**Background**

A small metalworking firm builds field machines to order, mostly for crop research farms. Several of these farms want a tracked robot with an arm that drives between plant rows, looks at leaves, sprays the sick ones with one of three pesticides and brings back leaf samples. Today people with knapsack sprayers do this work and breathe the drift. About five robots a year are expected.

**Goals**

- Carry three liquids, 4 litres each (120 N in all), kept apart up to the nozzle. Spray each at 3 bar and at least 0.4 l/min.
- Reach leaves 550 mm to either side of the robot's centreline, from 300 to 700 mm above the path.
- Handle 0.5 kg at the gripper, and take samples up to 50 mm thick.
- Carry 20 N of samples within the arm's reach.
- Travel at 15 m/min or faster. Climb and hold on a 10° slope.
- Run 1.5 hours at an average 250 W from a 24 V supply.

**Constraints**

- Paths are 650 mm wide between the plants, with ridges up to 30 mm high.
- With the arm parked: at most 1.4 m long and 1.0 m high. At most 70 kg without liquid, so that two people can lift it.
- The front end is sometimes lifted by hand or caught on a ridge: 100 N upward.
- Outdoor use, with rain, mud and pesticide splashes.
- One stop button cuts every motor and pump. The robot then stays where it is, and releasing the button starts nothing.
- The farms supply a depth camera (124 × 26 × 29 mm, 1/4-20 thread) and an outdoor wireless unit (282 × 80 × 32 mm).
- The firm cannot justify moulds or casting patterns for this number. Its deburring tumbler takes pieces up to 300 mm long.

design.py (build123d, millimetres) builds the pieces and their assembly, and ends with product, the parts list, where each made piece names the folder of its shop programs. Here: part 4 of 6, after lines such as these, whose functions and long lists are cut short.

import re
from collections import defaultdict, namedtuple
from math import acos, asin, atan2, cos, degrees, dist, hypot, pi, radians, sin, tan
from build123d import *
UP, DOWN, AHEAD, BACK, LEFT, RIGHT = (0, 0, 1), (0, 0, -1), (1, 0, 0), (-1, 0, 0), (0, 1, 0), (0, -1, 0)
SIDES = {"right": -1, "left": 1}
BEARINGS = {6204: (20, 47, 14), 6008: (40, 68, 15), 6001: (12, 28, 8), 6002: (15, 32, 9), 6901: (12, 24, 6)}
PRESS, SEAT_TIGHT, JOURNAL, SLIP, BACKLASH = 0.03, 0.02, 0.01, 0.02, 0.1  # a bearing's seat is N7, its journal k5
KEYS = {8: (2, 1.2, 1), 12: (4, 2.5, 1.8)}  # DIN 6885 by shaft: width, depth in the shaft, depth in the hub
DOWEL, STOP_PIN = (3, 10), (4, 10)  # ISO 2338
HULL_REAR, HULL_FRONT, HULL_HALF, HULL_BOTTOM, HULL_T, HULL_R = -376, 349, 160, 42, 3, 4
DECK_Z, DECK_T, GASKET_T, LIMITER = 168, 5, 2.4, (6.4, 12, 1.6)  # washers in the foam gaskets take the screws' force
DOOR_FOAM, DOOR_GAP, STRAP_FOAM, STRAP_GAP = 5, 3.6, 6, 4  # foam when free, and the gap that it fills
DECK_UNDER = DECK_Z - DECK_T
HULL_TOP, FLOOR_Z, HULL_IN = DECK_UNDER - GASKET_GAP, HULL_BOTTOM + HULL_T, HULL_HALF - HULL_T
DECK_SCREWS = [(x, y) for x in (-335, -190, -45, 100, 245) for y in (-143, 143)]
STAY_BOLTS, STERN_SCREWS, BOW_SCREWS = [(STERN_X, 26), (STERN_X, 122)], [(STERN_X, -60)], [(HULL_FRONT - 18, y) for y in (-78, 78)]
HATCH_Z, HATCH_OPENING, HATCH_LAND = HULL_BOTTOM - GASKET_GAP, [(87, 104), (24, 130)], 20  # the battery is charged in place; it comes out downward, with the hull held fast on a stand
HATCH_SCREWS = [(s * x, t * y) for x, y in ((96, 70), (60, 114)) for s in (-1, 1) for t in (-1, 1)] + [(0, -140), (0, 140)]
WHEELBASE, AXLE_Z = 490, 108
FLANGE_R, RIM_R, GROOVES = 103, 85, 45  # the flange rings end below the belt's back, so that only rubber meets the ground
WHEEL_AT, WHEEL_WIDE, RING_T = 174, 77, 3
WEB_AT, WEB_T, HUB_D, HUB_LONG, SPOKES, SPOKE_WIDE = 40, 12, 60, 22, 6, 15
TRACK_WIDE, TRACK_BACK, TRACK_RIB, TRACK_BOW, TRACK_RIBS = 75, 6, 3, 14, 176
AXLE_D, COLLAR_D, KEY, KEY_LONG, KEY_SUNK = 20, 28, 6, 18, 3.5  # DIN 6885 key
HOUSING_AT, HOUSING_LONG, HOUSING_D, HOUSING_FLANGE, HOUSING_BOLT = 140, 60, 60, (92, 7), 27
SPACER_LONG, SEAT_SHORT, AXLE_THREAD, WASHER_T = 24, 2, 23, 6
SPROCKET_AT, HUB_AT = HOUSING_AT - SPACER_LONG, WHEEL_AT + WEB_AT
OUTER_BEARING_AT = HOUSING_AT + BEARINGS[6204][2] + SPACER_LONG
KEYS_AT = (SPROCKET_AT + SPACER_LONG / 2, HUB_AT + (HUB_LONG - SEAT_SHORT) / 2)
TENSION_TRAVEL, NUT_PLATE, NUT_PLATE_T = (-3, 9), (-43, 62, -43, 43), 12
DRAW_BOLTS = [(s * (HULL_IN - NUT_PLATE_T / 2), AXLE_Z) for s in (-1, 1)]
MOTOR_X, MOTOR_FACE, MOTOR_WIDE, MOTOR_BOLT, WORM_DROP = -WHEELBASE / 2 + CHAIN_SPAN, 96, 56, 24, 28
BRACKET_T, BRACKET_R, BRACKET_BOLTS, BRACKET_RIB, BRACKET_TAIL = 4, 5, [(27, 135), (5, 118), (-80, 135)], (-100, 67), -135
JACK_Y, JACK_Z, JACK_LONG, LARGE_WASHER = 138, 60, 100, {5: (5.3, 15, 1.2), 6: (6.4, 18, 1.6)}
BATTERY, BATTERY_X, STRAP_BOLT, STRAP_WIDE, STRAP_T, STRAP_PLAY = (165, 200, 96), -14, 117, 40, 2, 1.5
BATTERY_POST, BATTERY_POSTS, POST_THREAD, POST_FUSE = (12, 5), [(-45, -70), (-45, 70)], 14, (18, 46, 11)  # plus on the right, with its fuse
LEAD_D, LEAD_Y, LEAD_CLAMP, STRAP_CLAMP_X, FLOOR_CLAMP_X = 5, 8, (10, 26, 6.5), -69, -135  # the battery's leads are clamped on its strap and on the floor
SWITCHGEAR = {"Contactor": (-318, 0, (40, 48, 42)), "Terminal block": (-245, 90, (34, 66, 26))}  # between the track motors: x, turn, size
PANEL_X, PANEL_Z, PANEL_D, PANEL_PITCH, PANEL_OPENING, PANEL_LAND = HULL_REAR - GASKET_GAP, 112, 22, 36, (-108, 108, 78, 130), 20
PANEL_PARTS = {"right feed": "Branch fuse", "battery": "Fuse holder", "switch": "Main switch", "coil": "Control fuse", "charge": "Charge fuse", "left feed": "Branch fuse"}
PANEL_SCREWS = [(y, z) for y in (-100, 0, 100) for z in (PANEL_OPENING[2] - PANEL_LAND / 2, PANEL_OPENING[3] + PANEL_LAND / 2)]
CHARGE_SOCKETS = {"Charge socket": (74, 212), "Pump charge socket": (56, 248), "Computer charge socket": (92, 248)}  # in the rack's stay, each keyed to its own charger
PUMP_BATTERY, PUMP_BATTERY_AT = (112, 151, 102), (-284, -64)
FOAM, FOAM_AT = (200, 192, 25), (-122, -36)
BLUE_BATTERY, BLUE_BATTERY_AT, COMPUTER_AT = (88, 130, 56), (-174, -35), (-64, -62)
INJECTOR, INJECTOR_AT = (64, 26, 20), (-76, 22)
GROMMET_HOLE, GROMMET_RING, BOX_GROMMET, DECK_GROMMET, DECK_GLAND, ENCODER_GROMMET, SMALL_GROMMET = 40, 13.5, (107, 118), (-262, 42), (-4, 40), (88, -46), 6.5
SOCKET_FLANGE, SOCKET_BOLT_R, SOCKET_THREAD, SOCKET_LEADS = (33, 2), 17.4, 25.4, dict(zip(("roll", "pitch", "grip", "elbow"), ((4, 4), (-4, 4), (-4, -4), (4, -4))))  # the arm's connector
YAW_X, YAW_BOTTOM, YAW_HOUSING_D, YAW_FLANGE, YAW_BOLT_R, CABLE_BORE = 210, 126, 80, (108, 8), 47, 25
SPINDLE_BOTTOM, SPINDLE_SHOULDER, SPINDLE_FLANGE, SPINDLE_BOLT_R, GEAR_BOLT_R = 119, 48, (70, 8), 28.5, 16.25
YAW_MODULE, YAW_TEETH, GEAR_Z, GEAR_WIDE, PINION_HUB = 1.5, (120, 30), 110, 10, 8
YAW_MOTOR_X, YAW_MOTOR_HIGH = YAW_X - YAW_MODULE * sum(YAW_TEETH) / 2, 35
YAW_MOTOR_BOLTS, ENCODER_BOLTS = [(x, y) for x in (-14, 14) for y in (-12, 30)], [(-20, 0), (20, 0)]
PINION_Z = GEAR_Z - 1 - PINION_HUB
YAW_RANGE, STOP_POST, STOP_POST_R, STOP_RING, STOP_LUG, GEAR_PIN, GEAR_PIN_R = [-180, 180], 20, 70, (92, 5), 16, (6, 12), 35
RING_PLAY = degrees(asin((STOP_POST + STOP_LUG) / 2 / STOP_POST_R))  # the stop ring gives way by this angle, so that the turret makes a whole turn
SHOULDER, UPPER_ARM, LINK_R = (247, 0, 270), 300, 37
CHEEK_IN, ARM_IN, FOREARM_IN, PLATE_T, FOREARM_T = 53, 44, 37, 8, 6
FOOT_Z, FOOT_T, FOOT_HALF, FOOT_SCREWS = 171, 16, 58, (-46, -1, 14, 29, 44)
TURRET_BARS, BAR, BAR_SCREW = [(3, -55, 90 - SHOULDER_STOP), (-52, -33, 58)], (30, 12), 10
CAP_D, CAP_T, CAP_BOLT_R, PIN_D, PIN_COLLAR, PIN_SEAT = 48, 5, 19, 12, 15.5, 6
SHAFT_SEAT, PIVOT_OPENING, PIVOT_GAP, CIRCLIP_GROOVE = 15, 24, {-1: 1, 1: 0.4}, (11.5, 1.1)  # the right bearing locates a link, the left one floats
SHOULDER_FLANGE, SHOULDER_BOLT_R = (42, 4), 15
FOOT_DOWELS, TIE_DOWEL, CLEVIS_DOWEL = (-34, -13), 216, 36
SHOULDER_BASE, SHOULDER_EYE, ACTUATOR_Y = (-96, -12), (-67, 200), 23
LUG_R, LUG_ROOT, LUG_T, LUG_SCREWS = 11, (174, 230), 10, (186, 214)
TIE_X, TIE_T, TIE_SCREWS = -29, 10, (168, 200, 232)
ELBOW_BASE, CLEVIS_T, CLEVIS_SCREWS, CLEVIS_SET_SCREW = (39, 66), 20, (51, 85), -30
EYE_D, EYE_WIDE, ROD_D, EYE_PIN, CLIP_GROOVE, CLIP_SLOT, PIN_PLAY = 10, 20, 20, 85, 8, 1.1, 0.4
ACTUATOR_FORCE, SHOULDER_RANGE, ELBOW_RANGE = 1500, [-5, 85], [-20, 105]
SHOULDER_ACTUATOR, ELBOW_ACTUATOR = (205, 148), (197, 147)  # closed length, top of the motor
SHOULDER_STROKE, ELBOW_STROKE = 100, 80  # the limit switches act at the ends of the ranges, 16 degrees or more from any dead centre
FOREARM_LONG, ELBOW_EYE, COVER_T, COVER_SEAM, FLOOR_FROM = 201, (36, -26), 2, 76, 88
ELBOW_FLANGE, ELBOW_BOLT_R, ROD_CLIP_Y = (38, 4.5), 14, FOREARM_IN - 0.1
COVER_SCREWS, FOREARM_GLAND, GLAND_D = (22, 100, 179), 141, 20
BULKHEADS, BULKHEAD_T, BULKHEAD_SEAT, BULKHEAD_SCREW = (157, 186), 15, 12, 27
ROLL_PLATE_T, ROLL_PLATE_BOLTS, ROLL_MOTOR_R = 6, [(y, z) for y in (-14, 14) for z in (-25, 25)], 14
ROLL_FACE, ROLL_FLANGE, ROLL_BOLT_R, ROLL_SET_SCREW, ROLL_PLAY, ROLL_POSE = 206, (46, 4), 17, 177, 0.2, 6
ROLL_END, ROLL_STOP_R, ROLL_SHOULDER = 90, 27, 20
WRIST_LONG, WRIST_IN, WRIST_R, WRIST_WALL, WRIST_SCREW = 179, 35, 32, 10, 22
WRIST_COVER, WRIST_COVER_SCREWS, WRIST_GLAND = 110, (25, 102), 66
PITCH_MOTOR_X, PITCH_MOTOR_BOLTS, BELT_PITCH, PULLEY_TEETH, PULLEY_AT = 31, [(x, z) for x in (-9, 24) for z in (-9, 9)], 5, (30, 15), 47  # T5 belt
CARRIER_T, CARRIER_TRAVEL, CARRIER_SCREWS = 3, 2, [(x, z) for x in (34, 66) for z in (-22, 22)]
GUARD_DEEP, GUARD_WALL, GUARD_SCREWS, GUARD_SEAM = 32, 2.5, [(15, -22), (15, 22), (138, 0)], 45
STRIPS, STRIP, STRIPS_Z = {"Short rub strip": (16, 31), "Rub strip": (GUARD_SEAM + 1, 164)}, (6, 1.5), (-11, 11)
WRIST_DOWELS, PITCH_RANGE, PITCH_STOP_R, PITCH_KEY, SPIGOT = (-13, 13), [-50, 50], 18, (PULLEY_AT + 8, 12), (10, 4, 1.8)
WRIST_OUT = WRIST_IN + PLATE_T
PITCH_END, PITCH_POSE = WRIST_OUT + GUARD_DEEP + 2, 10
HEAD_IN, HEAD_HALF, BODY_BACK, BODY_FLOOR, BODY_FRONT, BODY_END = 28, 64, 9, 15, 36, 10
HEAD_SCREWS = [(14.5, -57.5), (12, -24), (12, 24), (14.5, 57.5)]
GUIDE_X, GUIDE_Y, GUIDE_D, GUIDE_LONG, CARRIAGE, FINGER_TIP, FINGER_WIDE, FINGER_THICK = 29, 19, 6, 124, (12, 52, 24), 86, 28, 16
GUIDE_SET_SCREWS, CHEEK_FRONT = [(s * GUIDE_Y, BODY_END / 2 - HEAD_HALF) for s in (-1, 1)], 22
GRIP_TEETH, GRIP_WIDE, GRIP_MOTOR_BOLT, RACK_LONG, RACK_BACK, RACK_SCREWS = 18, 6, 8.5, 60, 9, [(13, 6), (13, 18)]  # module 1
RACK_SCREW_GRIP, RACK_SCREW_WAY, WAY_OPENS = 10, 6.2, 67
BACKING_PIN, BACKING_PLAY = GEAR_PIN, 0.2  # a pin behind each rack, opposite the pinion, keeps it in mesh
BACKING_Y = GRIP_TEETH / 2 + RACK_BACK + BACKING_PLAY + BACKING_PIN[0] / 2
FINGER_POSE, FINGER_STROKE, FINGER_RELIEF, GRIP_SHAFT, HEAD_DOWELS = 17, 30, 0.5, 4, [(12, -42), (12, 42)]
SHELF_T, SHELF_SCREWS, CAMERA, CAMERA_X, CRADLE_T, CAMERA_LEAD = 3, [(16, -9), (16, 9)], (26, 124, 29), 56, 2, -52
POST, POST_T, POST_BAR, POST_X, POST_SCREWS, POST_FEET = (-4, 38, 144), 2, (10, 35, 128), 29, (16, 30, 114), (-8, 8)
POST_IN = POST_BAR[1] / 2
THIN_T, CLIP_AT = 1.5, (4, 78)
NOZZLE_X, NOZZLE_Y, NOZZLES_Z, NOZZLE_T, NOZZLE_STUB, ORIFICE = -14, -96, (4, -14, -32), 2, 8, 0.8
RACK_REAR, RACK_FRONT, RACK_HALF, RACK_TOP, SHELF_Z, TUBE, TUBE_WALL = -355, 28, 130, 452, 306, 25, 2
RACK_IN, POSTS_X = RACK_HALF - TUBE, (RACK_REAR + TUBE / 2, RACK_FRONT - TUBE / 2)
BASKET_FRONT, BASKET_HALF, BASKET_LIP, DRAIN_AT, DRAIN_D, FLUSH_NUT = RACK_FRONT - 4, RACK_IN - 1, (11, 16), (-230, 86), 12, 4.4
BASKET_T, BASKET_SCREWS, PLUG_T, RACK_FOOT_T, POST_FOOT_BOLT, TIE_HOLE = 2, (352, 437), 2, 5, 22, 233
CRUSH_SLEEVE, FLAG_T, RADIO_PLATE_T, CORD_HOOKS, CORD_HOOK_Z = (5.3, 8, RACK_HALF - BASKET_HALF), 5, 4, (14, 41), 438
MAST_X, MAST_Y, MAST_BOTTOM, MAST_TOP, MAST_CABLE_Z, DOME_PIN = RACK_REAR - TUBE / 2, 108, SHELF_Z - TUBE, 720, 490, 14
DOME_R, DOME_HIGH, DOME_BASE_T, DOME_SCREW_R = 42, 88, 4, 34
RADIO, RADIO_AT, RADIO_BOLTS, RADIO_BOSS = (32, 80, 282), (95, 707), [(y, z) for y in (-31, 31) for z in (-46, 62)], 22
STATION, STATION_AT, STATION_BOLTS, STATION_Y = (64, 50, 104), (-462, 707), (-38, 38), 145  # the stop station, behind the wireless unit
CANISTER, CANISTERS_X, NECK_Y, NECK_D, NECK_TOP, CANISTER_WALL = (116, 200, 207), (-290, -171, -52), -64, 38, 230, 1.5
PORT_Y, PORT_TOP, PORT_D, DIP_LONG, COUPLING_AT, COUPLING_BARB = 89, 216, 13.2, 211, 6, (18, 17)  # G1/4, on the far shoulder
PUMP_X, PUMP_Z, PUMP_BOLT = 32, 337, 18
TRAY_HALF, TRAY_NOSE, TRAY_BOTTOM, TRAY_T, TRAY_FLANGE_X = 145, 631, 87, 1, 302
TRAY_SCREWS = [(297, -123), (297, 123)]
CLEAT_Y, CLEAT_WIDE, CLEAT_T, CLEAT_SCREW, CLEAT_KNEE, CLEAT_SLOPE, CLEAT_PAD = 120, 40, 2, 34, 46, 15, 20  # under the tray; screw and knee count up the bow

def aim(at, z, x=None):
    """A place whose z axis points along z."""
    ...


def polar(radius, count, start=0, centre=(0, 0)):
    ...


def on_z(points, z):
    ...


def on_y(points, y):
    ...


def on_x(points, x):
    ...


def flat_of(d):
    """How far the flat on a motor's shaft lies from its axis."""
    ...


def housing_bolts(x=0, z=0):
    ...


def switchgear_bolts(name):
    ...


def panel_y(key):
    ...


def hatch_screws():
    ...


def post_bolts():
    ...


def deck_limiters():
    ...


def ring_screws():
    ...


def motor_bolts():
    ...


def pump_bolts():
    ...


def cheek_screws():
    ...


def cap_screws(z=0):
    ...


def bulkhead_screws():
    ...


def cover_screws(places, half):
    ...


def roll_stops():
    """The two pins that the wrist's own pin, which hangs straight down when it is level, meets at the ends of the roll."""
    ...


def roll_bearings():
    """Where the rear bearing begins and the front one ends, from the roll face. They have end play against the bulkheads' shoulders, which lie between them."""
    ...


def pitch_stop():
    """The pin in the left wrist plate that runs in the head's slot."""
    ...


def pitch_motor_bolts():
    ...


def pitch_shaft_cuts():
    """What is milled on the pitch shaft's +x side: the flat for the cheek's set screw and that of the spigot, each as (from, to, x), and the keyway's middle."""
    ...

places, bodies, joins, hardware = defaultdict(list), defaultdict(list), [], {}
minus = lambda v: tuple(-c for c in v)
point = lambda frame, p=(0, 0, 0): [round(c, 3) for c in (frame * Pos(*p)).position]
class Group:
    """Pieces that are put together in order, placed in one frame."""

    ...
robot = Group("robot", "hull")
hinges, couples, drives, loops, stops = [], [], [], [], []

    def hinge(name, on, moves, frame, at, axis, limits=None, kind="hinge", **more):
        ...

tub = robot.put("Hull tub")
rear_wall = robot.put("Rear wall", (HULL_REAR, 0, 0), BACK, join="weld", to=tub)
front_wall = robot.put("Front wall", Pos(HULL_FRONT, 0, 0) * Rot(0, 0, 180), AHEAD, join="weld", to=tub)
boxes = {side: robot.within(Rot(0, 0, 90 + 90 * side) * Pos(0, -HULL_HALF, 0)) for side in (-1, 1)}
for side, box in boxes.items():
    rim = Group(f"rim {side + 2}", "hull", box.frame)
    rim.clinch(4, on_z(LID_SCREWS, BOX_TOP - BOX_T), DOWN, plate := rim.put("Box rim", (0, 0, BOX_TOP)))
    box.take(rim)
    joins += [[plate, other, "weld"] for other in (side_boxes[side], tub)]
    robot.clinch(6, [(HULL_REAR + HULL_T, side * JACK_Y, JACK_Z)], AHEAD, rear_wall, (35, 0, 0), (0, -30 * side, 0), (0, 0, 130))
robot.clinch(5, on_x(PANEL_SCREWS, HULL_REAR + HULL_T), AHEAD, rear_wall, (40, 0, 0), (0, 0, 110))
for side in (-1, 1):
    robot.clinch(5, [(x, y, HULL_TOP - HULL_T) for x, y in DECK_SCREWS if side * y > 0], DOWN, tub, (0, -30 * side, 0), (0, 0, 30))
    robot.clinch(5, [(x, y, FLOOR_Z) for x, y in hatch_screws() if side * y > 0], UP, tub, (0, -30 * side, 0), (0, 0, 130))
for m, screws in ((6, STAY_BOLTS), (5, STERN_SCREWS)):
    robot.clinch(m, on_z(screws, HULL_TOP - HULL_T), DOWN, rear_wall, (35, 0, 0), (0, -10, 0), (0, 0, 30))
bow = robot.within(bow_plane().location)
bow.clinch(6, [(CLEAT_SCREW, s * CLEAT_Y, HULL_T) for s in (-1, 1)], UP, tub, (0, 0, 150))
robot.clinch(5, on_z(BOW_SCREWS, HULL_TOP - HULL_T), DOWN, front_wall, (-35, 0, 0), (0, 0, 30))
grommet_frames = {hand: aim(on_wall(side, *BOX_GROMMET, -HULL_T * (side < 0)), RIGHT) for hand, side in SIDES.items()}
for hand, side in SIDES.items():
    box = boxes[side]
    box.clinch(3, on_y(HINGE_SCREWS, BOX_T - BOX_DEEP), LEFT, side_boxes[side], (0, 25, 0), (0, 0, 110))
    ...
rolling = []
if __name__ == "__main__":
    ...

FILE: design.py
    for hand, side in SIDES.items():
        frames, wheels = {}, {}
        for end, x in (("track", -WHEELBASE / 2), ("idler", WHEELBASE / 2)):
            body, frame = f"{hand} {end} wheel", aim((x, 0, AXLE_Z), (0, side, 0))
            frames[end] = spun = frame * Rot(0, 0, 90 - 90 * side + 4 * 360 / GROOVES * (end == "idler"))  # a groove stands at the bottom
            axle = Group(f"{hand} {end} axle", "hull", frame)
            housing = axle.put("Axle housing", (0, 0, HOUSING_AT))
            rings = [axle.bearing(6204, (0, 0, HOUSING_AT), UP, housing, body, DOWN)]
            axle.put("Axle spacer", (0, 0, OUTER_BEARING_AT - SPACER_LONG), UP, 50, body)
            rings.append(axle.bearing(6204, (0, 0, OUTER_BEARING_AT), UP, housing, body, UP, 25))
            axle.put("Shaft seal", (0, 0, HOUSING_AT + HOUSING_LONG - 7), UP, 10, join="press", to=housing)
            axle.within(spun, body).put("Axle shaft", way=UP, travel=110, join="press", to=rings)
            axle.within(spun, body).put("Key", [(AXLE_D / 2 - KEY_SUNK, 0, z) for z in KEYS_AT[end == "idler":]], AHEAD, 6)
            fixed, turning = robot.within(frame), robot.within(spun, body)
            fixed.take(axle, UP, 75)
            fixed.put("Nut plate", (0, 0, HULL_IN - NUT_PLATE_T), DOWN, 65)
            fixed.screws("ISO4762 M6x20", on_z(housing_bolts(), HULL_HALF + HOUSING_FLANGE[1]), DOWN)
            hub = turning.put("Axle sprocket" if end == "track" else "Axle spacer", (0, 0, SPROCKET_AT), DOWN, 45)
            turning.put("Axle washer", aim((0, 0, SPROCKET_AT), DOWN), DOWN, 24)
            turning.put("Axle nut", aim((0, 0, SPROCKET_AT - WASHER_T), DOWN), DOWN, 20)
            if end == "idler":
                robot.screws("ISO4762 M6x55", [(HULL_FRONT, *DRAW_BOLTS[side > 0])], BACK)  # drawn only to the belt's tension; the housing's screws, reached between the spokes, then clamp
            else:
                sprocket = hub
            drum = Group(f"{hand} {end} drum", body, spun)
            wheels[end] = drum.put("Wheel", (0, 0, WHEEL_AT))
            drum.put("Flange ring", Pos(0, 0, WHEEL_AT) * Rot(180, 0, -360 / GROOVES), DOWN)
            drum.screws("ISO10642 M3x10", on_z(ring_screws(), WHEEL_AT - RING_T), UP)
            turning.take(drum, UP, 100)
            turning.put("Axle washer", (0, 0, HUB_AT + HUB_LONG), UP, 24)
            turning.put("Axle nut", (0, 0, HUB_AT + HUB_LONG + WASHER_T), UP, 22)
            hinge(f"{hand} {end}", "hull", body, Location(), (x, side * HUB_AT, AXLE_Z), LEFT)
        rotor, shaft = f"{hand} motor shaft", aim((MOTOR_X, 0, AXLE_Z), (0, side, 0))
        drive = Group(f"{hand} drive", "hull")
        bolts = [(MOTOR_X + x, side * y) for x, y in BRACKET_BOLTS]
        drive.clinch(6, on_z(bolts, FLOOR_Z + BRACKET_T), UP, drive.put("Motor bracket" if side < 0 else "Left motor bracket", (MOTOR_X, 0, 0)))
        motor = drive.unit(("Track motor", (MOTOR_X, side * (MOTOR_FACE - MOTOR_WIDE / 2), AXLE_Z)), ("Track motor shaft", shaft * Pos(0, 0, MOTOR_FACE), rotor), (0, -side, 0), 40)
        drive.screws("ISO7380 M6x12", [(MOTOR_X + x, side * (MOTOR_FACE + BRACKET_T), z) for x, z in motor_bolts()], (0, -side, 0))
        pinion = drive.within(shaft, rotor).put("Motor sprocket", (0, 0, SPROCKET_AT), UP, 25)
        drive.within(shaft, rotor).screws("ISO4026 M5x5", [(12.5, 0, SPROCKET_AT - 7.5)], BACK)
        robot.take(drive, path=[[0, 0, 2.5], [0, -side * 60, 0], [0, 0, 130]])
        robot.put("Large washer M6", [aim(at, DOWN) for at in on_z(bolts, HULL_BOTTOM)], DOWN, 5)
        robot.screws("ISO4017 M6x16", on_z(bolts, HULL_BOTTOM - LARGE_WASHER[6][2]), UP)
        chain = robot.put("Chain", aim((-WHEELBASE / 2, side * SPROCKET_AT, AXLE_Z), (0, side, 0)), in_place="wound")
        jack = Group(f"{hand} jack", "hull")  # pushes the bracket forward to tighten the chain, and then bears its pull
        jack.screws(f"ISO4017 M6x{JACK_LONG}", [(MOTOR_X + BRACKET_TAIL - BRACKET_T - BRACKET_R - JACK_LONG, side * JACK_Y, JACK_Z)], AHEAD)
        jack.put("Jack nut", aim((HULL_REAR, side * JACK_Y, JACK_Z), BACK), AHEAD, JACK_LONG)
        robot.take(jack, BACK, JACK_LONG)
        track = robot.put("Track", aim((0, side * (WHEEL_AT + WHEEL_WIDE / 2) + TRACK_WIDE / 2, AXLE_Z), RIGHT), in_place="wound")  # endless, and slid on while slack
        for end, frame in frames.items():
            turning = robot.within(frame, f"{hand} {end} wheel")
            turning.put("Flange ring", (0, 0, WHEEL_AT + WHEEL_WIDE))
            turning.screws("ISO10642 M3x10", on_z(ring_screws(), WHEEL_AT + WHEEL_WIDE + RING_T), DOWN)
            rolling.append([f"{hand} {end}", wheels[end]])
        hinge(f"{hand} motor", "hull", rotor, Location(), (MOTOR_X, side * MOTOR_FACE, AXLE_Z), LEFT)
        couples.append({"follows": f"{hand} motor", "drive": f"{hand} track", "between": [pinion, sprocket], "belt": chain})
        couples.append({"follows": f"{hand} idler", "drive": f"{hand} track", "between": [wheels["idler"], wheels["track"]], "belt": track})
        drives.append({"joint": f"{hand} track", "by": motor, "rated": 22, "peak": 50, "speed": 180, "brake": True})

    # Switchgear between the motors, and the panel in the rear wall
    for name, (x, turn, size) in SWITCHGEAR.items():
        robot.put(name, Pos(x, 0, FLOOR_Z) * Rot(0, 0, turn), UP, 130)
        robot.screws("ISO7380 M3x5", on_z(switchgear_bolts(name), FLOOR_Z + 2), DOWN)
    robot.put("Lead clamp", (FLOOR_CLAMP_X, 0, FLOOR_Z), UP, 130)
    robot.screws("ISO7380 M3x10", [(FLOOR_CLAMP_X, 0, FLOOR_Z + LEAD_CLAMP[2])], DOWN)
    panel = Group("switch panel", "hull", Pos(PANEL_X, 0, 0))
    panel.put("Switch panel")
    for key, name in PANEL_PARTS.items():
        panel.put(name, aim((-HULL_T, panel_y(key), PANEL_Z), BACK), BACK)
        panel.put("Panel nut", aim((0, panel_y(key), PANEL_Z), AHEAD), AHEAD, 36)
    panel.put("Panel gasket", way=AHEAD)
    panel.put("Limiter", [aim(at, AHEAD) for at in on_x(PANEL_SCREWS, 0)], AHEAD, 5)
    robot.take(panel, BACK)
    robot.screws("ISO7380 M5x10", on_x(PANEL_SCREWS, PANEL_X - HULL_T), AHEAD)

    # The main battery is strapped to its hatch, and goes in from below
    hatch = Group("hatch", "hull", Pos(BATTERY_X, 0, HATCH_Z))
    plate = hatch.put("Hatch")
    hatch.put("Hatch gasket")
    hatch.put("Limiter", on_z(HATCH_SCREWS, 0), UP, 5)
    hatch.put("Main battery", join="rests", to=plate)
    post_top, strap_top = BATTERY[2] + BATTERY_POST[1], BATTERY[2] + STRAP_GAP + STRAP_T
    hatch.put("Post fuse", (*BATTERY_POSTS[0], post_top), UP, 10)
    hatch.screws("ISO7380 M6x12", [(*BATTERY_POSTS[0], post_top + THIN_T), (*BATTERY_POSTS[1], post_top)], DOWN)  # the minus lead's lug is not drawn
    strap = Group("strap", "hull", hatch.frame)
    strap.clinch(5, [(0, s * STRAP_BOLT, STRAP_T) for s in (-1, 1)], UP, band := strap.put("Battery strap"))
    strap.clinch(3, [(STRAP_CLAMP_X, 0, strap_top - STRAP_T)], DOWN, band, (0, 60, 0))
    strap.put("Lead clamp", (STRAP_CLAMP_X, 0, strap_top), UP, 10)
    strap.screws("ISO7380 M3x10", [(STRAP_CLAMP_X, 0, strap_top + LEAD_CLAMP[2])], DOWN)
    strap.put("Strap pad", (0, 0, BATTERY[2] + STRAP_GAP - STRAP_FOAM), DOWN, 100, join="glue", to=band)  # self-adhesive
    hatch.take(strap, UP, 110)
    hatch.screws("ISO7380 M5x8", [(0, s * STRAP_BOLT, -HULL_T) for s in (-1, 1)], UP)
    robot.take(hatch, DOWN, 110)
    robot.screws("ISO7380 M5x10", on_z(hatch_screws(), HATCH_Z - HULL_T), UP)

    # The yaw unit is built on the deck before that closes the hull
    deck = Group("deck", "hull")
    plate = deck.put("Deck", (0, 0, DECK_Z))
    deck.clinch(6, on_z(TRAY_SCREWS + post_bolts(), DECK_UNDER), DOWN, plate)
    grommet_frames |= {"deck": Pos(*DECK_GROMMET, DECK_UNDER), "yaw encoder": Pos(*ENCODER_GROMMET, DECK_UNDER)}
    deck.put("Deck grommet", grommet_frames["deck"], UP, 10, join="snap", to=plate)
    deck.put("Encoder grommet", grommet_frames["yaw encoder"], UP, 10, join="snap", to=plate)
    deck.put("Deck gland", (*DECK_GLAND, DECK_Z), UP, 12)
    deck.put("Gland nut", aim((*DECK_GLAND, DECK_UNDER), DOWN), DOWN, 12)
    yaw, spindle = deck.within(Pos(YAW_X, 0, 0)), deck.within(Pos(YAW_X, 0, 0), "turret")
    housing = yaw.put("Yaw housing", (0, 0, YAW_BOTTOM), DOWN, 10)
    yaw.screws("ISO10642 M5x12", on_z(polar(YAW_BOLT_R, 6), DECK_Z), DOWN)
    stop_post = yaw.put("Stop post", (0, STOP_POST_R, DECK_UNDER), DOWN, 10)
    yaw.screws("ISO10642 M5x16", [(0, STOP_POST_R, DECK_Z)], DOWN)
    rings = [yaw.bearing(6008, (0, 0, YAW_BOTTOM), UP, housing, "turret", DOWN)]
    spindle.put("Yaw spacer", (0, 0, YAW_BOTTOM + BEARINGS[6008][2]))
    rings.append(yaw.bearing(6008, (0, 0, DECK_Z - BEARINGS[6008][2]), UP, housing, "turret", UP))
    spindle.put("Yaw spindle", (0, 0, SPINDLE_BOTTOM), UP, 55, join="press", to=rings)
    motor = deck.within(Pos(YAW_MOTOR_X, 0, 0))
    pinion_frame = motor.frame * Rot(0, 0, 180 / YAW_TEETH[1])
    yaw_motor = motor.unit(("Yaw motor", (0, 0, DECK_UNDER)), ("Yaw motor shaft", Rot(0, 0, 180 / YAW_TEETH[1]) * aim((0, 0, DECK_UNDER), DOWN), "yaw pinion"), DOWN, 20)
    motor.screws("ISO10642 M4x12", on_z(YAW_MOTOR_BOLTS, DECK_Z), DOWN)
    motor.put("Yaw encoder", (0, 0, DECK_Z), UP, 15)
    motor.screws("ISO7380 M3x6", on_z(ENCODER_BOLTS, DECK_Z + 2), DOWN)
    deck.within(pinion_frame, "yaw pinion").put("Yaw pinion", (0, 0, PINION_Z), DOWN, 25)
    deck.within(pinion_frame, "yaw pinion").screws("ISO4026 M4x6", [(-10, 0, PINION_Z + PINION_HUB / 2)], AHEAD)
    gear = Group("yaw gear", "turret", spindle.frame)
    gear_pin, = gear.pins("Stop pin", GEAR_PIN, [(0, GEAR_PIN_R, GEAR_Z + GEAR_WIDE)], UP, STOP_RING[1] - 0.5, gear.put("Yaw gear", (0, 0, GEAR_Z)))
    stop_ring = gear.put("Stop ring", (0, 0, GEAR_Z + GEAR_WIDE), UP, 10, "stop ring")
    spindle.take(gear, DOWN, 25)
    spindle.screws("ISO4762 M4x20", on_z(polar(GEAR_BOLT_R, 6), GEAR_Z), UP)
    spindle.dowels([(x, FOOT_Z + FOOT_T / 2) for x in FOOT_DOWELS], CHEEK_IN, spindle.put("Turret foot", (0, 0, FOOT_Z)))
    spindle.screws("ISO4762 M5x16", on_z(polar(SPINDLE_BOLT_R, 6), FOOT_Z + FOOT_T), DOWN)
    socket_frame = Pos(YAW_X, 0, FOOT_Z + FOOT_T)
    deck.within(socket_frame, "turret").put("Arm socket", travel=12)
    deck.within(socket_frame, "turret").screws("ISO7380 M3x8", on_z(polar(SOCKET_BOLT_R, 4, 45), SOCKET_FLANGE[1]), DOWN)
    robot.put("Deck gasket", (0, 0, HULL_TOP))
    robot.put("Limiter", on_z(deck_limiters(), HULL_TOP), UP, 5)
    robot.take(deck, UP, 80)
    robot.screws("ISO10642 M5x12", on_z(DECK_SCREWS + BOW_SCREWS + STERN_SCREWS, DECK_Z), DOWN)

    S = Pos(*SHOULDER)
    E = S * Pos(0, 0, UPPER_ARM)
    W = E * Pos(ROLL_FACE, 0, 0) * Rot(ROLL_POSE, 0, 0)
    H = W * Pos(WRIST_LONG, 0, 0) * Rot(0, PITCH_POSE, 0)

    # Head
    head = Group("head", "head", H)
    head.dowels(HEAD_DOWELS, HEAD_IN, gripper_body := head.put("Gripper body"))
    head.pins("Stop pin", BACKING_PIN, [(BODY_FLOOR, s * BACKING_Y, 0) for s in (-1, 1)], AHEAD, BACKING_PIN[1] - (BODY_FLOOR - BODY_BACK), gripper_body)
    grip_phase = Rot(degrees(FINGER_POSE / (GRIP_TEETH / 2)), 0, 0)
    grip_motor = head.unit(("Grip motor", aim((BODY_BACK, 0, 0), AHEAD)), ("Grip motor shaft", grip_phase * aim((BODY_BACK, 0, 0), AHEAD), "grip pinion"), BACK, 20)
    head.screws("ISO10642 M3x10", [(BODY_FLOOR, 0, s * GRIP_MOTOR_BOLT) for s in (-1, 1)], BACK)
    rack_x = GUIDE_X - CARRIAGE[0] / 2 - GRIP_WIDE
    head.put("Grip pinion", grip_phase * aim((rack_x - 0.5, 0, 0), AHEAD), AHEAD, 25, "grip pinion", "glue", grip_motor[1])  # retaining compound
    jaws = Group("jaws", "head", H)
    for name, turn in (("upper finger", 0), ("lower finger", 180)):
        finger = Group(name, name, H * Rot(turn, 0, 0) * Pos(0, 0, FINGER_POSE))
        finger.put("Finger")
        rack = finger.put("Finger rack", (rack_x, GRIP_TEETH / 2, 0), BACK, 10)
        finger.screws("ISO4762 M3x16", on_x(RACK_SCREWS, rack_x + GRIP_WIDE + RACK_SCREW_GRIP), BACK)  # tightened once the rack lies between pinion and pin
        jaws.take(finger, DOWN, 70)
        hinge(name, "head", name, finger.frame, (GUIDE_X, 0, 0), UP, [-FINGER_POSE, FINGER_STROKE - FINGER_POSE], "slide")
        couples.append({"follows": name, "drive": "grip", "ratio": radians(GRIP_TEETH / 2), "between": [rack, "Grip pinion-1"]})
    head.take(jaws, AHEAD, 30)
    head.put("Guide rod", [(GUIDE_X, y, -GUIDE_LONG / 2) for y in (-GUIDE_Y, GUIDE_Y)], UP, 130)
    head.screws("ISO4026 M3x4", on_x(GUIDE_SET_SCREWS, BODY_FRONT), BACK)
    for hand, side in SIDES.items():
        cheek = head.put(f"{hand.title()} head cheek", way=(0, side, 0))
        head.screws("ISO10642 M3x12", on_y(HEAD_SCREWS, side * (HEAD_IN + FOREARM_T)), (0, -side, 0))
        head.put("Pitch shaft" if side < 0 else "Pivot pin", aim((0, side * (HEAD_IN + FOREARM_T), 0), (0, side, 0)), (0, side, 0), 10, join="press", to=cheek)
    head.screws("ISO4026 M3x16", [(pitch_shaft_cuts()[0][0][2] + 16, -HEAD_IN - FOREARM_T / 2, 0)], BACK)
    mount = Group("camera mount", "head", H * Pos(0, 0, HEAD_HALF + SHELF_T))
    mount.put("Camera shelf", (0, 0, -SHELF_T))
    mount.put("Post bar", (POST_X, 0, 0))
    mount.screws("ISO10642 M3x10", [(POST_X, y, -SHELF_T) for y in POST_FEET], UP)
    for side in (-1, 1):
        plate = mount.put("Post plate", (0, side * (POST_IN + POST_T / 2), 0), (0, side, 0))
        if side < 0:
            mount.clinch(4, on_y([CLIP_AT], -POST_IN), LEFT, plate)
        mount.screws("ISO7380 M3x8", [(POST_X, side * (POST_IN + POST_T), z) for z in POST_SCREWS], (0, -side, 0))
    mount.put("Lead clip", on_y([CLIP_AT], -POST_IN - POST_T), RIGHT, 10)
    mount.screws("ISO4762 M4x8", on_y([CLIP_AT], -POST_IN - POST_T - THIN_T), LEFT)
    mount.put("Camera cradle", (CAMERA_X, 0, 0), AHEAD)
    mount.put("Camera", (CAMERA_X, 0, CRADLE_T), AHEAD)
    mount.put("Camera screw", aim((CAMERA_X, 0, -SHELF_T), DOWN), DOWN, 12)
    head.take(mount)
    head.screws("ISO4762 M4x12", on_z(SHELF_SCREWS, HEAD_HALF + SHELF_T), DOWN)

    # Wrist: its plates close on the head's pins
    wrist = Group("wrist", "wrist", W)
    wrist.take(head)
    wrist.dowels([(WRIST_WALL / 2, z) for z in WRIST_DOWELS], WRIST_IN, wall := wrist.put("Wrist wall", way=BACK))
    roll_pin, = wrist.pins("Stop pin", STOP_PIN, [(0, 0, -ROLL_STOP_R)], BACK, 4, wall)
    roll_shaft = wrist.put("Roll shaft", aim((0, 0, 0), AHEAD), BACK, 10)
    wrist.screws("ISO10642 M4x12", on_x(polar(ROLL_BOLT_R, 4, 45), -ROLL_FLANGE[1]), AHEAD)
    for hand, side in SIDES.items():
        out = (0, side, 0)
        flank = Group(f"{hand} wrist side", "wrist", W)
        ring = flank.bearing(6901, (WRIST_LONG, side * WRIST_IN, 0), out, plate := flank.put(f"{hand.title()} wrist plate"), "head", minus(out))
        if side > 0:
            pitch_pin, = flank.pins("Stop pin", STOP_PIN, on_y([pitch_stop()], WRIST_IN), RIGHT, 4.5, plate)
        joins.append([ring, "Pitch shaft-1" if side < 0 else "Pivot pin-1", "press"])
        wrist.take(flank, out, 75)
        wrist.screws("ISO10642 M4x16", [(WRIST_WALL / 2, side * WRIST_OUT, s * WRIST_SCREW) for s in (-1, 1)], minus(out))
    pitch, face = Group("pitch drive", "wrist", W), (PITCH_MOTOR_X, -WRIST_OUT, 0)
    pitch.put("Pitch motor plate", (0, -WRIST_OUT, 0))
    pitch_motor = pitch.unit(("Pitch motor", aim(face, RIGHT)), ("Pitch motor shaft", aim(face, RIGHT, DOWN), "pitch pulley"), LEFT, 35)
    pitch.screws("ISO10642 M3x8", on_y(pitch_motor_bolts(), -WRIST_OUT - CARRIER_T), LEFT)
    wrist.take(pitch, RIGHT)
    wrist.screws("ISO7380 M4x10", on_y(CARRIER_SCREWS, -WRIST_OUT - CARRIER_T), LEFT)
    on_the_shaft = wrist.within(H, "head")
    on_the_shaft.put("Pulley spacer", aim((0, -PULLEY_AT, 0), LEFT), RIGHT)
    on_the_shaft.put("Pulley key", aim((PIN_D / 2 - KEYS[PIN_D][1], -PITCH_KEY[0], 0), RIGHT), AHEAD, 6)
    for name, x, body, grip in (("Head pulley", WRIST_LONG, "head", (PIN_D - SLIP) / 2), ("Motor pulley", PITCH_MOTOR_X, "pitch pulley", flat_of(6))):
        wrist.put(name, aim((x, -PULLEY_AT, 0), RIGHT, BACK), RIGHT, 35, body)
        wrist.screws("ISO4026 M3x5", [(x, -PULLEY_AT - 16.5, -grip - 5)], UP, body)
    wrist.put("Wrist belt", aim((WRIST_LONG, -PULLEY_AT - 1.5, 0), RIGHT, BACK), in_place="wound")  # endless, and put on with its pulleys
    guard = wrist.put("Belt cover", aim((0, -WRIST_OUT, 0), RIGHT), RIGHT)
    wrist.screws("ISO4762 M4x35", on_y(GUARD_SCREWS, 4 - WRIST_OUT - GUARD_DEEP), LEFT)
    for name in STRIPS:
        wrist.put(name, [aim((0, 1 - WRIST_OUT - GUARD_DEEP, z), RIGHT) for z in STRIPS_Z], RIGHT, 2.5, join="glue", to=guard)
    on_the_shaft.put("Nozzle bracket", (0, -PITCH_END, 0), RIGHT)
    on_the_shaft.put("Large washer M5", aim((0, -PITCH_END - NOZZLE_T, 0), RIGHT), RIGHT, 5)
    on_the_shaft.screws("ISO7380 M5x10", [(0, -PITCH_END - NOZZLE_T - LARGE_WASHER[5][2], 0)], LEFT)
    for name, x, way in (("Nozzle body", 0, BACK), ("Nozzle seal", NOZZLE_STUB, AHEAD), ("Nozzle tip", NOZZLE_T, AHEAD)):
        on_the_shaft.put(name, [aim((NOZZLE_X + x, NOZZLE_Y, z), AHEAD) for z in NOZZLES_Z], way, 12)

    def lid(group, piece, z, screws, gland=None):
        """A top or bottom cover, with its gland."""
        way, own = (UP, Group(piece.lower(), group.body, group.frame)) if z > 0 else (DOWN, None)
        (own if gland else group).put(piece, (0, 0, z if z > 0 else z - COVER_T), way)
        if gland:
            own.put("Gland", (gland, 0, z + COVER_T), UP, 12)
            own.put("Gland nut", aim((gland, 0, z), DOWN), DOWN, 12)
            group.take(own, way)
        group.screws("ISO4762 M3x8" if group.body == "forearm" else "ISO7380 M3x8", on_z(screws, z + way[2] * COVER_T), minus(way))

    lid(wrist, "Wrist cover", WRIST_R, cover_screws(WRIST_COVER_SCREWS, WRIST_IN + PLATE_T / 2), WRIST_GLAND)
    lid(wrist, "Wrist floor", -WRIST_R, cover_screws(WRIST_COVER_SCREWS, WRIST_IN + PLATE_T / 2))

    # Forearm: bulkheads and motor go on the roll shaft, then the plates close on them
    forearm = Group("forearm", "forearm", E)
    forearm.take(wrist)
    rear_ring, front_ring = (ROLL_FACE + x for x in roll_bearings())
    for x, turn, ring_x, way in ((BULKHEADS[1], 0, front_ring - BEARINGS[6002][2], AHEAD), (BULKHEADS[0], 180, rear_ring, BACK)):
        carrier = Group(f"bulkhead at {x}", "forearm", E)
        bulkhead = carrier.put("Bulkhead", Pos(x + BULKHEAD_T / 2, 0, 0) * Rot(0, 0, turn))
        ring = carrier.bearing(6002, (ring_x, 0, 0), AHEAD, None, "wrist", way)
        carrier.dowels([(x + BULKHEAD_T / 2, 0)], FOREARM_IN, bulkhead)
        if way == AHEAD:
            roll_ends = carrier.pins("Stop pin", STOP_PIN, on_x(roll_stops(), x + BULKHEAD_T), AHEAD, 4, bulkhead)
        else:
            forearm.within(W, "wrist").put("Roll spacer", aim((0, 0, 0), AHEAD), BACK, 35)
        joins.append([ring, roll_shaft, "press"])
        forearm.take(carrier, BACK, 55)
    forearm.put("Circlip", aim((rear_ring, 0, 0), BACK), BACK, 5, "wrist", "snap", roll_shaft)
    face = BULKHEADS[0] - ROLL_PLATE_T
    roll = Group("roll drive", "forearm", E)
    roll.put("Roll motor plate", (face, 0, 0))
    roll_motor = roll.unit(("Roll motor", aim((face, 0, 0), AHEAD)), ("Roll motor shaft", Rot(ROLL_POSE, 0, 0) * aim((face, 0, 0), AHEAD), "wrist"), BACK, 35)
    roll.screws("ISO10642 M3x10", on_x(polar(ROLL_MOTOR_R, 4, 45), BULKHEADS[0]), BACK)
    forearm.take(roll, BACK, 35)
    forearm.screws("ISO4762 M4x20", on_x(ROLL_PLATE_BOLTS, face), AHEAD)
    forearm.within(W, "wrist").screws("ISO4026 M4x6", [(ROLL_SET_SCREW - ROLL_FACE, -ROLL_SHOULDER / 2, 0)], LEFT)
    for hand, side in SIDES.items():
        out, flank = (0, side, 0), Group(f"{hand} forearm side", "forearm", E)
        flank.put(f"{hand.title()} forearm plate")
        flank.put(f"{hand.title()} elbow pin", aim((0, 0, 0), out), minus(out), 25)
        flank.screws("ISO4762 M4x10", on_y(polar(ELBOW_BOLT_R, 4, 45), side * (FOREARM_IN - ELBOW_FLANGE[1])), out)
        forearm.take(flank, out)
        forearm.screws("ISO10642 M4x16", on_y(bulkhead_screws(), side * (FOREARM_IN + FOREARM_T)), minus(out))
    edge = FOREARM_IN + FOREARM_T / 2
    lid(forearm, "Elbow cover", LINK_R, cover_screws(COVER_SCREWS[:1], edge))
    lid(forearm, "Forearm cover", LINK_R, cover_screws(COVER_SCREWS[1:], edge), FOREARM_GLAND)
    lid(forearm, "Forearm floor", -LINK_R, cover_screws(COVER_SCREWS[1:], edge))

    def actuator(group, name, base, eye, y, motor_side, way, travel):
        """A rod actuator between two pins, in the shoulder's frame."""
        along = (eye[0] - base[0], 0, eye[1] - base[1])
        across = (motor_side * along[2], 0, -motor_side * along[0])
        case, bar = aim((base[0], y, base[1]), along, across), aim((eye[0], y, eye[1]), along, across)
        return group.unit((f"{name.title()} actuator", case, f"{name} actuator"), (f"{name.title()} rod", bar, f"{name} rod"), way, travel)

    def pivot(group, plate, z, inner, side, turning, shaft):
        """Bearing, circlip and cap in an outer plate."""
        out, outer, shoulder = (0, side, 0), side * (inner + PLATE_T), inner + PIVOT_GAP[side]
        joins.append([group.bearing(6001, (0, side * shoulder, z), out, plate if side < 0 else None, turning, out), shaft, "press"])
        group.put("Pivot circlip", aim((0, side * (shoulder + BEARINGS[6001][2]), z), out), out, 5, turning, "snap", shaft)
        group.put("Pivot cap", aim((0, outer, z), out), out, 10)
        group.screws("ISO7380 M3x12", on_y(cap_screws(z), outer + side * CAP_T), minus(out))

    # Upper arm, with the elbow's actuator
    arm = Group("arm", "upper arm", S)
    arm.take(forearm)
    elbow_eye = (ELBOW_EYE[0], UPPER_ARM + ELBOW_EYE[1])
    elbow_drive = actuator(arm, "elbow", ELBOW_BASE, elbow_eye, 0, 1, DOWN, 60)
    rod_pin = arm.put("Rod pin", aim((elbow_eye[0], 0, elbow_eye[1]), LEFT), RIGHT, 90, "forearm")
    arm.put("E clip", [aim((elbow_eye[0], s * ROD_CLIP_Y, elbow_eye[1]), (0, -s, 0), UP) for s in (-1, 1)], DOWN, 25, "forearm", "snap", rod_pin)
    arm.screws("ISO4026 M3x6", [(elbow_eye[0], -edge, UPPER_ARM - LINK_R)], UP, "forearm")
    arm.dowels([(ELBOW_BASE[0], CLEVIS_DOWEL)], ARM_IN, arm.put("Elbow clevis", (ELBOW_BASE[0], 0, 0), DOWN, 50))
    arm.put("Eye pin", aim((ELBOW_BASE[0], -EYE_PIN / 2, ELBOW_BASE[1]), LEFT), RIGHT, 90)
    arm.screws("ISO4026 M3x5", [(ELBOW_BASE[0] - CLEVIS_T / 2, CLEVIS_SET_SCREW, ELBOW_BASE[1])], AHEAD)
    for hand, side in SIDES.items():
        out, outer = (0, side, 0), side * (ARM_IN + PLATE_T)
        flank = Group(f"{hand} arm side", "upper arm", S)
        plate = flank.put(f"{hand.title()} arm plate")
        flank.put(f"{hand.title()} shoulder pin", aim((0, 0, 0), out), minus(out), 25)
        flank.screws("ISO10642 M4x12", on_y(polar(SHOULDER_BOLT_R, 4, 45), side * (ARM_IN - SHOULDER_FLANGE[1])), out)
        arm.take(flank, out)
        if side < 0:
            tie = Group("tie", "upper arm", S)
            tie.pins("Dowel", DOWEL, [(TIE_X - TIE_T / 2, 0, SHOULDER_EYE[1])], AHEAD, DOWEL[1] / 2, tie.put("Middle lug"))
            tie.dowels([(TIE_X, TIE_DOWEL)], ARM_IN, tie.put("Arm tie", (TIE_X, 0, 0), AHEAD, 10))
            tie.screws("ISO4762 M5x20", [(TIE_X + TIE_T / 2, 0, z) for z in LUG_SCREWS], BACK)
            arm.take(tie, LEFT, 100)
        arm.screws("ISO10642 M4x16", [(TIE_X, outer, z) for z in TIE_SCREWS], minus(out))
        arm.screws("ISO10642 M5x16", [(ELBOW_BASE[0], outer, z) for z in CLEVIS_SCREWS], minus(out))
        pivot(arm, plate, UPPER_ARM, ARM_IN, side, "forearm", f"{hand.title()} elbow pin-1")

    # Turret: the cheeks close on the upper arm's pins, and the arm's wiring plugs into the foot
    turret = robot.within(S, "turret")
    for hand, side in SIDES.items():
        out, outer = (0, side, 0), side * (CHEEK_IN + PLATE_T)
        cheek = turret.put(f"{hand.title()} cheek", way=out, travel=30)
        if side < 0:
            turret.put("Turret bar", [Pos(x, 0, z) * Rot(0, -angle, 0) for x, z, angle in TURRET_BARS], UP, 100)
        turret.screws("ISO10642 M5x16", on_y(cheek_screws(), outer), minus(out))
        if side < 0:
            turret.take(arm, path=[[0, 14, 0], [0, 0, 150]])
            robot.put("Arm plug", socket_frame, body="turret", path=[[0, 0, 7.5], [0, 90, 0]])
        pivot(turret, cheek, 0, CHEEK_IN, side, "upper arm", f"{hand.title()} shoulder pin-1")
    turret.put("Long spacer", [aim((elbow_eye[0], s * (EYE_WIDE / 2 + 0.15), elbow_eye[1]), (0, s, 0), UP) for s in (-1, 1)], body="forearm", join="snap", to=rod_pin, path=[[0, 0, -15], [-80, 0, 0]])
    shoulder_drive = [actuator(turret, "shoulder", SHOULDER_BASE, SHOULDER_EYE, s * ACTUATOR_Y, -1, BACK, 60) for s in (-1, 1)]
    for name, (x, z), inner, body in (("Turret", SHOULDER_BASE, CHEEK_IN, "turret"), ("Lug", SHOULDER_EYE, ARM_IN, "upper arm")):
        pin = turret.put(f"{name} pin", aim((x, -inner - PLATE_T, z), RIGHT), RIGHT, 2 * inner + 25, body)
        turret.put("E clip", aim((x, inner + PLATE_T + PIN_PLAY, z), LEFT), BACK, 14, body, "snap", pin)
        turret.screws("ISO4026 M3x6", [(x - LUG_R, inner + PLATE_T / 2, z)], AHEAD, body)
        if name == "Turret":
            turret.put("Long spacer", aim((x, 0.2 + EYE_WIDE / 2 - ACTUATOR_Y, z), LEFT), BACK, 30, body, "snap", pin)
        else:
            turret.put("Short spacer", [aim((x, s * (LUG_T / 2 + 0.2), z), (0, s, 0)) for s in (-1, 1)], BACK, 30, body, "snap", pin)
        turret.put(f"{name} spacer", [aim((x, s * (ACTUATOR_Y + EYE_WIDE / 2 + 0.2), z), (0, s, 0)) for s in (-1, 1)], BACK, 30, body, "snap", pin)

    # Tray, and what lies on the deck under the rack
    tray = Group("tray", "hull")
    tray.put("Tray wall", way=AHEAD, travel=450, join="weld", to=(floor := tray.put("Tray floor")))
    tray.put("Tray cleat", [(0, s * CLEAT_Y, 0) for s in (-1, 1)], DOWN, 10, join="weld", to=floor)  # tacked with the tray on its hull
    robot.take(tray, AHEAD, 100)
    robot.screws("ISO7380 M6x12", on_z(TRAY_SCREWS, DECK_Z + TRAY_T), DOWN)
    bow.screws("ISO7380 M6x12", [(CLEAT_SCREW, s * CLEAT_Y, -CLEAT_T) for s in (-1, 1)], UP)
    pad = robot.put("Foam pad", (*FOAM_AT, DECK_Z), join="glue", to="Deck-1")  # batteries and computer hold by hook-and-loop tape and pull off
    pad = robot.put("Foam pad", (*FOAM_AT, DECK_Z + FOAM[2]), join="glue", to=pad)
    robot.put("Computer battery", (*BLUE_BATTERY_AT, DECK_Z + 2 * FOAM[2]), join="glue", to=pad)
    robot.put("Computer", (*COMPUTER_AT, DECK_Z + 2 * FOAM[2]), join="glue", to=pad)
    robot.put("PoE injector", (*INJECTOR_AT, DECK_Z + 2 * FOAM[2]), join="glue", to=pad)

    # Rack: a welded frame of tubes, the basket, the pumps and the radios
    rack, foot_top, post_y = Group("rack", "hull"), DECK_Z + RACK_FOOT_T, RACK_HALF - TUBE / 2
    stay = rack.put("Rack stay", (RACK_REAR, 0, 0), join="weld", to=rack.put("Stay foot", (0, 0, DECK_Z)))
    member = rack.put("Cross member", aim((POSTS_X[0], -RACK_IN, SHELF_Z - TUBE / 2), LEFT), AHEAD, join="weld", to=stay)
    rear_posts = rack.put("Rear post", [(POSTS_X[0], s * post_y, SHELF_Z - TUBE) for s in (-1, 1)], AHEAD, join="weld", to=member)
    masts = [rack.put("Mast", (MAST_X, s * MAST_Y, MAST_BOTTOM), BACK, join="weld", to=post) for s, post in zip((-1, 1), rear_posts)]
    rails = [rack.put("Top rail", aim((RACK_REAR + TUBE, s * post_y, RACK_TOP - PLUG_T - TUBE / 2), AHEAD), AHEAD, join="weld", to=post) for s, post in zip((-1, 1), rear_posts)]
    front_posts = [rack.put("Front post", (POSTS_X[1], s * post_y, foot_top), AHEAD, join="weld", to=rail) for s, rail in zip((-1, 1), rails)]
    rack.put("Cross member", aim((POSTS_X[1], -RACK_IN, SHELF_Z - TUBE / 2), LEFT), AHEAD, join="weld", to=front_posts)
    for s, post, name in zip((-1, 1), front_posts, ("Corner plate", "Flag plate")):
        rack.put("Post foot", (POSTS_X[1], s * post_y, DECK_Z), DOWN, join="weld", to=post)
        rack.put(name, (RACK_FRONT, 0, 0), AHEAD, join="weld", to=post)
    radio_x = MAST_X - TUBE / 2 - RADIO_PLATE_T
    rack.put("Radio plate", (radio_x, *RADIO_AT), BACK, join="weld", to=masts[1])
    for x, posts in zip(POSTS_X, (rear_posts, front_posts)):
        for s, post in zip((-1, 1), posts):
            rack.put("Tube plug", (x, s * post_y, RACK_TOP - PLUG_T), UP, 12, join="press", to=post)  # its ribs are drawn as squeezed
    rack.put("Mast plug", (MAST_X, MAST_Y, MAST_TOP), UP, 12, join="press", to=masts[1])
    rack.put("Mast grommet", aim((MAST_X + TUBE / 2 - 3.5, -MAST_Y, MAST_CABLE_Z), AHEAD), AHEAD, 8, join="press", to=masts[0])
    basket = Group("basket", "hull")
    sheet_copy = basket.put("Basket")
    basket.put("Basket back", (RACK_REAR, 0, 0), BACK, 10, join="weld", to=sheet_copy)  # TIG all along the seams, and tried with water before it is coated
    basket.put("Basket lip", (BASKET_LIP[0] - BASKET_T, 0, 0), AHEAD, 25, join="weld", to=sheet_copy)
    basket.put("Drain spout", (*DRAIN_AT, SHELF_Z), DOWN, 10, join="weld", to=sheet_copy)
    for s in (-1, 1):
        basket.clinch(5, [(x, s * (BASKET_HALF - BASKET_T), z) for x in POSTS_X for z in BASKET_SCREWS], (0, -s, 0), sheet_copy)
    basket.put("Flush nut", [aim(at, LEFT) for at in on_y(pump_bolts(), -BASKET_HALF)], LEFT, 5, join="press", to=sheet_copy)
    rack.take(basket, UP, 160)
    for s in (-1, 1):
        rack.put("Crush sleeve", [aim((x, s * BASKET_HALF, z), (0, s, 0)) for x in POSTS_X for z in BASKET_SCREWS], (0, s, 0), 30)
        rack.screws("ISO7380 M5x30", [(x, s * RACK_HALF, z) for x in POSTS_X for z in BASKET_SCREWS], (0, -s, 0))
    rack.put("Pump", [(x + PUMP_X, -BASKET_HALF, PUMP_Z) for x in CANISTERS_X], RIGHT)
    rack.screws("ISO7380 M3x4", on_y(pump_bolts(), -BASKET_HALF - 2), LEFT)
    for name, at in CHARGE_SOCKETS.items():
        rack.put(name, aim((RACK_REAR - RACK_FOOT_T, *at), BACK), BACK)
        rack.put("Panel nut", aim((RACK_REAR, *at), AHEAD), AHEAD, 36)
    rack.put("Stop button", (STATION_AT[0], STATION_Y, STATION_AT[1]), LEFT)
    rack.screws("ISO7380 M4x12", [(STATION_AT[0], STATION_Y - RADIO_PLATE_T, STATION_AT[1] + z) for z in STATION_BOLTS], LEFT)
    rack.put("Radio", (radio_x, *RADIO_AT), BACK)
    rack.screws("ISO7380 M4x12", [(radio_x + RADIO_PLATE_T, RADIO_AT[0] + y, RADIO_AT[1] + z) for y, z in RADIO_BOLTS], BACK)
    dome = Group("dome", "hull", Pos(MAST_X, -MAST_Y, MAST_TOP))
    dome.put("Receiver", Pos(15, 0, DOME_BASE_T) * Rot(0, 0, 90), join="glue", to=dome.put("Dome base"))

    dome.put("Whip", (0, 0, DOME_BASE_T + DOME_HIGH - 2), join="glue", to=dome.put("Dome", (0, 0, DOME_BASE_T), UP, 30))
    dome.screws("TAPPING 2.9x13", on_z(polar(DOME_SCREW_R, 3, 60), 0), UP)
    rack.take(dome, UP, 30)
    rack.screws("TAPPING 2.9x9.5", [(MAST_X + TUBE / 2, -MAST_Y, MAST_TOP - DOME_PIN)], BACK)
    robot.take(rack, UP, 130)
    for side in (-1, 1):
        robot.screws("ISO4762 M6x16", [(x, y, foot_top) for x, y in post_bolts() if side * y > 0], DOWN, path=[[0, 0, 80], [0, 160 * side, 0]])
    robot.screws("ISO4762 M6x20", on_z(STAY_BOLTS, foot_top), DOWN)
    robot.put("Pump battery", (*PUMP_BATTERY_AT, DECK_Z), join="glue", to="Deck-1", path=[[0, 0, 3], [-180, 0, 0]])  # goes in and out beside the stay, with the rack in place
    can_z = SHELF_Z + BASKET_T
    robot.put("Canister", [(x, 0, can_z) for x in CANISTERS_X], UP, 160, join="rests", to=sheet_copy)
    dip_tubes = robot.put("Strainer", [(x, PORT_Y, can_z + PORT_TOP) for x in CANISTERS_X], UP, DIP_LONG + 5)
    for x, tube in zip(CANISTERS_X, dip_tubes):
        robot.put("Hose coupling", (x, PORT_Y, can_z + PORT_TOP + COUPLING_AT), UP, 12, join="snap", to=tube)
    robot.put("Canister cap", [(x, NECK_Y, can_z + NECK_TOP) for x in CANISTERS_X], UP, 25)

    # The arm's joints; the rod actuators close loops over shoulder and elbow
    hinge("yaw", "hull", "turret", Location(), (YAW_X, 0, DECK_Z), UP, YAW_RANGE)
    hinge("stop ring", "turret", "stop ring", Location(), (YAW_X, 0, GEAR_Z + GEAR_WIDE), UP, [-RING_PLAY, RING_PLAY])
    hinge("yaw motor", "hull", "yaw pinion", Location(), (YAW_MOTOR_X, 0, GEAR_Z), UP)
    hinge("shoulder", "turret", "upper arm", S, (0, 0, 0), LEFT, SHOULDER_RANGE)
    hinge("elbow", "upper arm", "forearm", E, (0, 0, 0), RIGHT, ELBOW_RANGE)
    hinge("wrist roll", "forearm", "wrist", W, (0, 0, 0), AHEAD, roll_range := [s * ROLL_END - ROLL_POSE for s in (-1, 1)])
    hinge("wrist pitch", "wrist", "head", H, (0, 0, 0), LEFT, PITCH_RANGE)
    # Roll and pitch find their zero by running to a stop under a low current limit
    stops += [{"joint": "wrist roll", "at": at, "between": [roll_pin, pin]} for at, pin in zip(roll_range, roll_ends)]
    stops += [{"joint": "wrist pitch", "at": at, "between": ["Left head cheek-1", pitch_pin]} for at in PITCH_RANGE]
    stops += [{"joint": "stop ring", "at": s * RING_PLAY, "between": [stop_ring, gear_pin]} for s in (-1, 1)]
    hinge("pitch motor", "wrist", "pitch pulley", W, (PITCH_MOTOR_X, -WRIST_OUT, 0), LEFT)
    hinge("grip", "head", "grip pinion", H, (rack_x, 0, 0), AHEAD, [degrees(mm / (GRIP_TEETH / 2)) for mm in (-FINGER_POSE, FINGER_STROKE - FINGER_POSE)])
    for name, on, lever, base, eye, (closed, _), stroke in (("shoulder", "turret", "upper arm", SHOULDER_BASE, SHOULDER_EYE, SHOULDER_ACTUATOR, SHOULDER_STROKE),
                                                            ("elbow", "upper arm", "forearm", ELBOW_BASE, elbow_eye, ELBOW_ACTUATOR, ELBOW_STROKE)):
        now = dist(base, eye)
        hinge(f"{name} actuator", on, f"{name} actuator", S, (base[0], 0, base[1]), LEFT)
        hinge(f"{name} rod", f"{name} actuator", f"{name} rod", S, (eye[0], 0, eye[1]), ((eye[0] - base[0]) / now, 0, (eye[1] - base[1]) / now), [closed - now, closed + stroke - now], "slide")
        loops.append({"between": [f"{name} rod", lever], "at": point(S, (eye[0], 0, eye[1])), "axis": LEFT})
    couples.append({"follows": "yaw motor", "drive": "yaw", "ratio": -YAW_TEETH[0] / YAW_TEETH[1], "between": ["Yaw pinion-1", "Yaw gear-1"]})
    couples.append({"follows": "pitch motor", "drive": "wrist pitch", "between": ["Motor pulley-1", "Head pulley-1"], "belt": "Wrist belt-1"})

    def least_torque(base, eye, turns):
        """What one actuator gives at the worse end of a range, in N m. Both pins count from the joint's axis; the eye turns from x toward z."""
        ends = [polar(hypot(*eye), 1, degrees(atan2(eye[1], eye[0])) + turn)[0] for turn in turns]
        return int(min(ACTUATOR_FORCE * abs(base[0] * z - base[1] * x) / dist(base, (x, z)) for x, z in ends) / 1000)

    shoulder_torque = 2 * least_torque(SHOULDER_BASE, SHOULDER_EYE, minus(SHOULDER_RANGE))
    elbow_torque = least_torque((ELBOW_BASE[0], ELBOW_BASE[1] - UPPER_ARM), ELBOW_EYE, ELBOW_RANGE)
    drives += [{"joint": "yaw", "by": yaw_motor, "rated": 18, "peak": 28, "speed": 22, "brake": True},
               {"joint": "shoulder", "by": shoulder_drive[0], "rated": shoulder_torque, "peak": shoulder_torque, "speed": 7, "brake": True},  # two actuators push, and one is named
               {"joint": "elbow", "by": elbow_drive, "rated": elbow_torque, "peak": elbow_torque, "speed": 12, "brake": True},
               {"joint": "wrist roll", "by": roll_motor, "rated": 3, "peak": 6, "speed": 60},
               {"joint": "wrist pitch", "by": pitch_motor, "rated": 2.8, "peak": 3.6, "speed": 30, "brake": True},
               {"joint": "grip", "by": grip_motor, "rated": 1, "peak": 1.5, "speed": 60}]

    cables = []
